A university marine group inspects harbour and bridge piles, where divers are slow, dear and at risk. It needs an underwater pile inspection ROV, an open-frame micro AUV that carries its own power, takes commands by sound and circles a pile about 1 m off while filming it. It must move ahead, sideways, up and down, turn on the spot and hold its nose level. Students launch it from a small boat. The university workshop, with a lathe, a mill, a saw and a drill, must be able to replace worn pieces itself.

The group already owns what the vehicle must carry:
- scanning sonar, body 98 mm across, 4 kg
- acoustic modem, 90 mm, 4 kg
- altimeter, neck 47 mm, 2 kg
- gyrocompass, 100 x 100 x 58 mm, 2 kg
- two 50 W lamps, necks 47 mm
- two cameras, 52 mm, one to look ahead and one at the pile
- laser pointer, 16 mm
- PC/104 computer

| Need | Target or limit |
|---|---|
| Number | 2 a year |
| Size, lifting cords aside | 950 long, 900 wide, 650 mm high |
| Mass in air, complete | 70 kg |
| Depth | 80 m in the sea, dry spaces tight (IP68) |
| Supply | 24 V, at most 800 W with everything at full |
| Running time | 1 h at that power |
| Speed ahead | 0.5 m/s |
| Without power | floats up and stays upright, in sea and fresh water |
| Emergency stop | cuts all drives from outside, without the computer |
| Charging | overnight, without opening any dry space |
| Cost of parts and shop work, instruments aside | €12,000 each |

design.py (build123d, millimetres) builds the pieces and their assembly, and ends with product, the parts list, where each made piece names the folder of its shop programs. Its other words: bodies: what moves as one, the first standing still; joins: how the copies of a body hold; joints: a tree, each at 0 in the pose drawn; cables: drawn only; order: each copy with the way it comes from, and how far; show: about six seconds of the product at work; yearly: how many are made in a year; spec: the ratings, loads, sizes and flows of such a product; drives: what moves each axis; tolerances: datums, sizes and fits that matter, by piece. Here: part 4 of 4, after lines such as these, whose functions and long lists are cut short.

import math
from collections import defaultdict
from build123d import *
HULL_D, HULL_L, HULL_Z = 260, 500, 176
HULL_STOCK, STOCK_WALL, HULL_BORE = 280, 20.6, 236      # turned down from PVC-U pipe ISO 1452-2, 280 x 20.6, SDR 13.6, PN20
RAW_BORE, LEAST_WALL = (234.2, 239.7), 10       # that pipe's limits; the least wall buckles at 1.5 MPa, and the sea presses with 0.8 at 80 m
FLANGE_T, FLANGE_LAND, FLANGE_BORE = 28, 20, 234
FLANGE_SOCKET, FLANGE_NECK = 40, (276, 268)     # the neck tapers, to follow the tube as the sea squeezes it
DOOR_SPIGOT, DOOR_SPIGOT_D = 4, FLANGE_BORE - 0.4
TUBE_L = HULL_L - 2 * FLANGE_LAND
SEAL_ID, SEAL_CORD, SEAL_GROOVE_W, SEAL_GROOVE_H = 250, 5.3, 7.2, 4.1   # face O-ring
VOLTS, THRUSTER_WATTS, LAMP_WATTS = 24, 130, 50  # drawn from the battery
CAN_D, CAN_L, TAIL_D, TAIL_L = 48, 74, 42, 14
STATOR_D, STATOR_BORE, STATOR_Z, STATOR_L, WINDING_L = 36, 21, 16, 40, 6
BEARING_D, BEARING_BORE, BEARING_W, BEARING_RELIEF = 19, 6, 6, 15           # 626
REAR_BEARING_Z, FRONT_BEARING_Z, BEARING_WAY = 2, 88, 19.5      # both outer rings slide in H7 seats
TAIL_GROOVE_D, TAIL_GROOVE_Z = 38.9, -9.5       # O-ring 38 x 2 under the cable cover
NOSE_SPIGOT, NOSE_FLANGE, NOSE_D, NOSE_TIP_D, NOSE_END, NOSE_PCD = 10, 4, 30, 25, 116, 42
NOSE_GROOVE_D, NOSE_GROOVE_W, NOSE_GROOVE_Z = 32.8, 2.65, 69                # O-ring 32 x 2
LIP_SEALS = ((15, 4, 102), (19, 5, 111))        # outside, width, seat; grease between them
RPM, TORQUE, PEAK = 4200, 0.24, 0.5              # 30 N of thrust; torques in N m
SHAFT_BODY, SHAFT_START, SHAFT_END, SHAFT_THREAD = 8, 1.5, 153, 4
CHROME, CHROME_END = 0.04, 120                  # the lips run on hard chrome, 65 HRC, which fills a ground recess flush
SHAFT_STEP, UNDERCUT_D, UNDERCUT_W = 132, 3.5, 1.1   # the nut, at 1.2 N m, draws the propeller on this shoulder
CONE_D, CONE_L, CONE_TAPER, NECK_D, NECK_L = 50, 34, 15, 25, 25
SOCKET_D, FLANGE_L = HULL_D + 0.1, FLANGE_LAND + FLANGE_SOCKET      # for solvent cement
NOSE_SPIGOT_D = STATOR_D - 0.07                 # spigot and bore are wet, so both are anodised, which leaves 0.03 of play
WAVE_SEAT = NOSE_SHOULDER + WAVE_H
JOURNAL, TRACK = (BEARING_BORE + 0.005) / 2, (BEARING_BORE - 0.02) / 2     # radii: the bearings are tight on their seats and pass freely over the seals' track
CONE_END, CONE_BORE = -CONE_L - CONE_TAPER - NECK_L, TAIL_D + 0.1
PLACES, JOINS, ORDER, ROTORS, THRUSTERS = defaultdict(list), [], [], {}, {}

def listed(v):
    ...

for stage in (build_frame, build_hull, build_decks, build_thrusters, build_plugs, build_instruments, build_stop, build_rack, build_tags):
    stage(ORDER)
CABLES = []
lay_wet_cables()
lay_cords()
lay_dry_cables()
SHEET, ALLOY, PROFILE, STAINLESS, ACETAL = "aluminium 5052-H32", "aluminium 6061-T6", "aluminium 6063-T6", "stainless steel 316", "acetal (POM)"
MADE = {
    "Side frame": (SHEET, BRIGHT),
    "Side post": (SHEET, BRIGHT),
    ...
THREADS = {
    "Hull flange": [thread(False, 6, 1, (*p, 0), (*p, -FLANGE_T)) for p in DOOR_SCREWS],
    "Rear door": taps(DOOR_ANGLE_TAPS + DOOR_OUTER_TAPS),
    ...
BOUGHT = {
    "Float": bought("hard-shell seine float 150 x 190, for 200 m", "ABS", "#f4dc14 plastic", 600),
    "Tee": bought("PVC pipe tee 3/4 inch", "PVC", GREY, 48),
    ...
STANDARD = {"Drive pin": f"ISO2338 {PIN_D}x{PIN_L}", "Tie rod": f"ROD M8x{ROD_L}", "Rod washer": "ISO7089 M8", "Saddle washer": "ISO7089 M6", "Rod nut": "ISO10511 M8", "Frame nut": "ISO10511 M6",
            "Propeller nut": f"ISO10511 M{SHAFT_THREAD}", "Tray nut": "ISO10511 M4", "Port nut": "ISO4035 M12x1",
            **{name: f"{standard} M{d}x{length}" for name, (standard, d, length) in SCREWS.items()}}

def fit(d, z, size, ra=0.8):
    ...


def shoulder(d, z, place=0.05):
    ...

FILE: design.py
# The three shoulders and the bearings' widths leave the wave spring 3.55 to 4.1, so 45 to 59 N.
TOLERANCES = {
    "Thruster can": {"general": "ISO 2768-mK", "datums": [[0, NOSE_PCD / 2, CAN_L], [STATOR_D / 2, 0, NOSE_GROOVE_Z]],
                     "features": [fit(STATOR_D, NOSE_GROOVE_Z, "H7"), fit(BEARING_D, REAR_BEARING_Z + BEARING_W / 2, "H7"), shoulder(BEARING_D - 2, REAR_BEARING_Z),
                                  fit(TAIL_D, -TAIL_L / 4, "h9", 1.6), fit(TAIL_GROOVE_D, TAIL_GROOVE_Z, "h9", 1.6)]},
    "Thruster nose": {"general": "ISO 2768-mK", "datums": [[0, NOSE_PCD / 2, CAN_L], [NOSE_SPIGOT_D / 2, 0, CAN_L - 2]],
                      "features": [fit(NOSE_SPIGOT_D, CAN_L - 2, "h7"), fit(NOSE_GROOVE_D, NOSE_GROOVE_Z, "h9", 1.6), fit(BEARING_D, FRONT_BEARING_Z + BEARING_W / 2, "H7"),
                                   shoulder(BEARING_D - 2, WAVE_SEAT), *[fit(d, z + width / 2, "H8", 1.6) for d, width, z in LIP_SEALS]]},
    "Propeller shaft": {"general": "ISO 2768-mK", "datums": [[SHAFT_BODY / 2 - 0.5, 0, FRONT_BEARING_Z], [JOURNAL, 0, FRONT_BEARING_Z + BEARING_W / 2]],
                        "features": [*[fit(2 * JOURNAL, z + BEARING_W / 2, "js5", 0.4) for z in (REAR_BEARING_Z, FRONT_BEARING_Z)],
                                     fit(2 * (TRACK - CHROME), LIP_SEALS[1][2], "h6", 0.4), shoulder(SHAFT_BODY - 1, REAR_BEARING_Z + BEARING_W), shoulder(SHAFT_THREAD + 1, SHAFT_STEP, 0.1)]},
    "Cable cone": {"general": "ISO 2768-mK", "datums": [[CONE_D / 2 - 1, 0, 0], [CONE_BORE / 2, 0, TAIL_GROOVE_Z]], "features": [fit(CONE_BORE, TAIL_GROOVE_Z, "H10", 1.6)]},
    "Hull tube": {"general": "ISO 2768-mK", "datums": [[HULL_D / 2 - 5, 0, TUBE_L / 2], [HULL_D / 2, 0, TUBE_L / 2 - FLANGE_SOCKET / 2]],
                  "features": [fit(HULL_D, TUBE_L / 2 - FLANGE_SOCKET / 2, "h9", 3.2),
                               fit(HULL_BORE, 0, [round(d - HULL_BORE, 1) for d in RAW_BORE], 3.2)]},    # and LEAST_WALL, gauged all round after turning
    "Hull flange": {"general": "ISO 2768-mK", "datums": [[SEAL_ID / 2 - 3, 0, 0], [FLANGE_BORE / 2, 0, -FLANGE_LAND / 2]],
                    "features": [fit(SOCKET_D, -FLANGE_LAND - FLANGE_SOCKET / 2, "H9", 3.2), fit(FLANGE_BORE, -FLANGE_LAND / 2, "H10", 3.2)]},
    **{name: {"general": "ISO 2768-mK", "datums": [[SEAL_ID / 2, 0, 0], [DOOR_SPIGOT_D / 2, 0, -DOOR_SPIGOT / 2]], "features": [fit(DOOR_SPIGOT_D, -DOOR_SPIGOT / 2, "h10", 3.2)]}
       for name in ("Front door", "Rear door")},
}

product = {
    "name": "Underwater pile inspection ROV (open-frame micro AUV)",
    "yearly": 2,
    "pieces": {**{name: {"folder": name.lower().replace(" ", "_"), "material": material, "finish": finish, **({"threads": THREADS[name]} if name in THREADS else {})}
                  for name, (material, finish) in MADE.items()},
               **BOUGHT,
               **{name: {"bought": size, "material": STAINLESS, "finish": "stainless steel"} for name, size in STANDARD.items()}},
    "bodies": {"vehicle": ["Side frame-1"], **{name + " propeller": turning for name, turning in ROTORS.items()}},
    "joins": JOINS,
    "joints": [{"name": name, "type": "hinge", "on": "vehicle", "moves": name + " propeller", "at": listed(t["at"]), "axis": listed(t["axis"])} for name, t in THRUSTERS.items()],
    "drives": [{"joint": name, "by": t["by"], "rated": TORQUE, "peak": PEAK, "speed": 6 * RPM} for name, t in THRUSTERS.items()],
    "tolerances": TOLERANCES,
    "cables": CABLES,                               # rails and drivers are listed above CABLES
    "order": ORDER,
    "show": [{"move": {"bow heave": -1080, "stern heave": 1080}, "seconds": 1.2, "steady": True},
             {"light": True, "seconds": 0.5},
             {"move": {"port surge": 1080, "starboard surge": -1440, "sway": 720}, "seconds": 1.8, "steady": True},
             {"move": {"bow heave": -1800, "stern heave": 1800}, "seconds": 1, "steady": True},
             {"move": {"port surge": 0, "starboard surge": 0, "sway": 0, "bow heave": -2160, "stern heave": 2160}, "seconds": 1.8, "steady": True}],
    "spec": {"grams": 70000, "size": [800, None, 590], "volts": VOLTS, "watts": 800, "run_hours": 1, "ip": 68, "depth_m": 80},
}
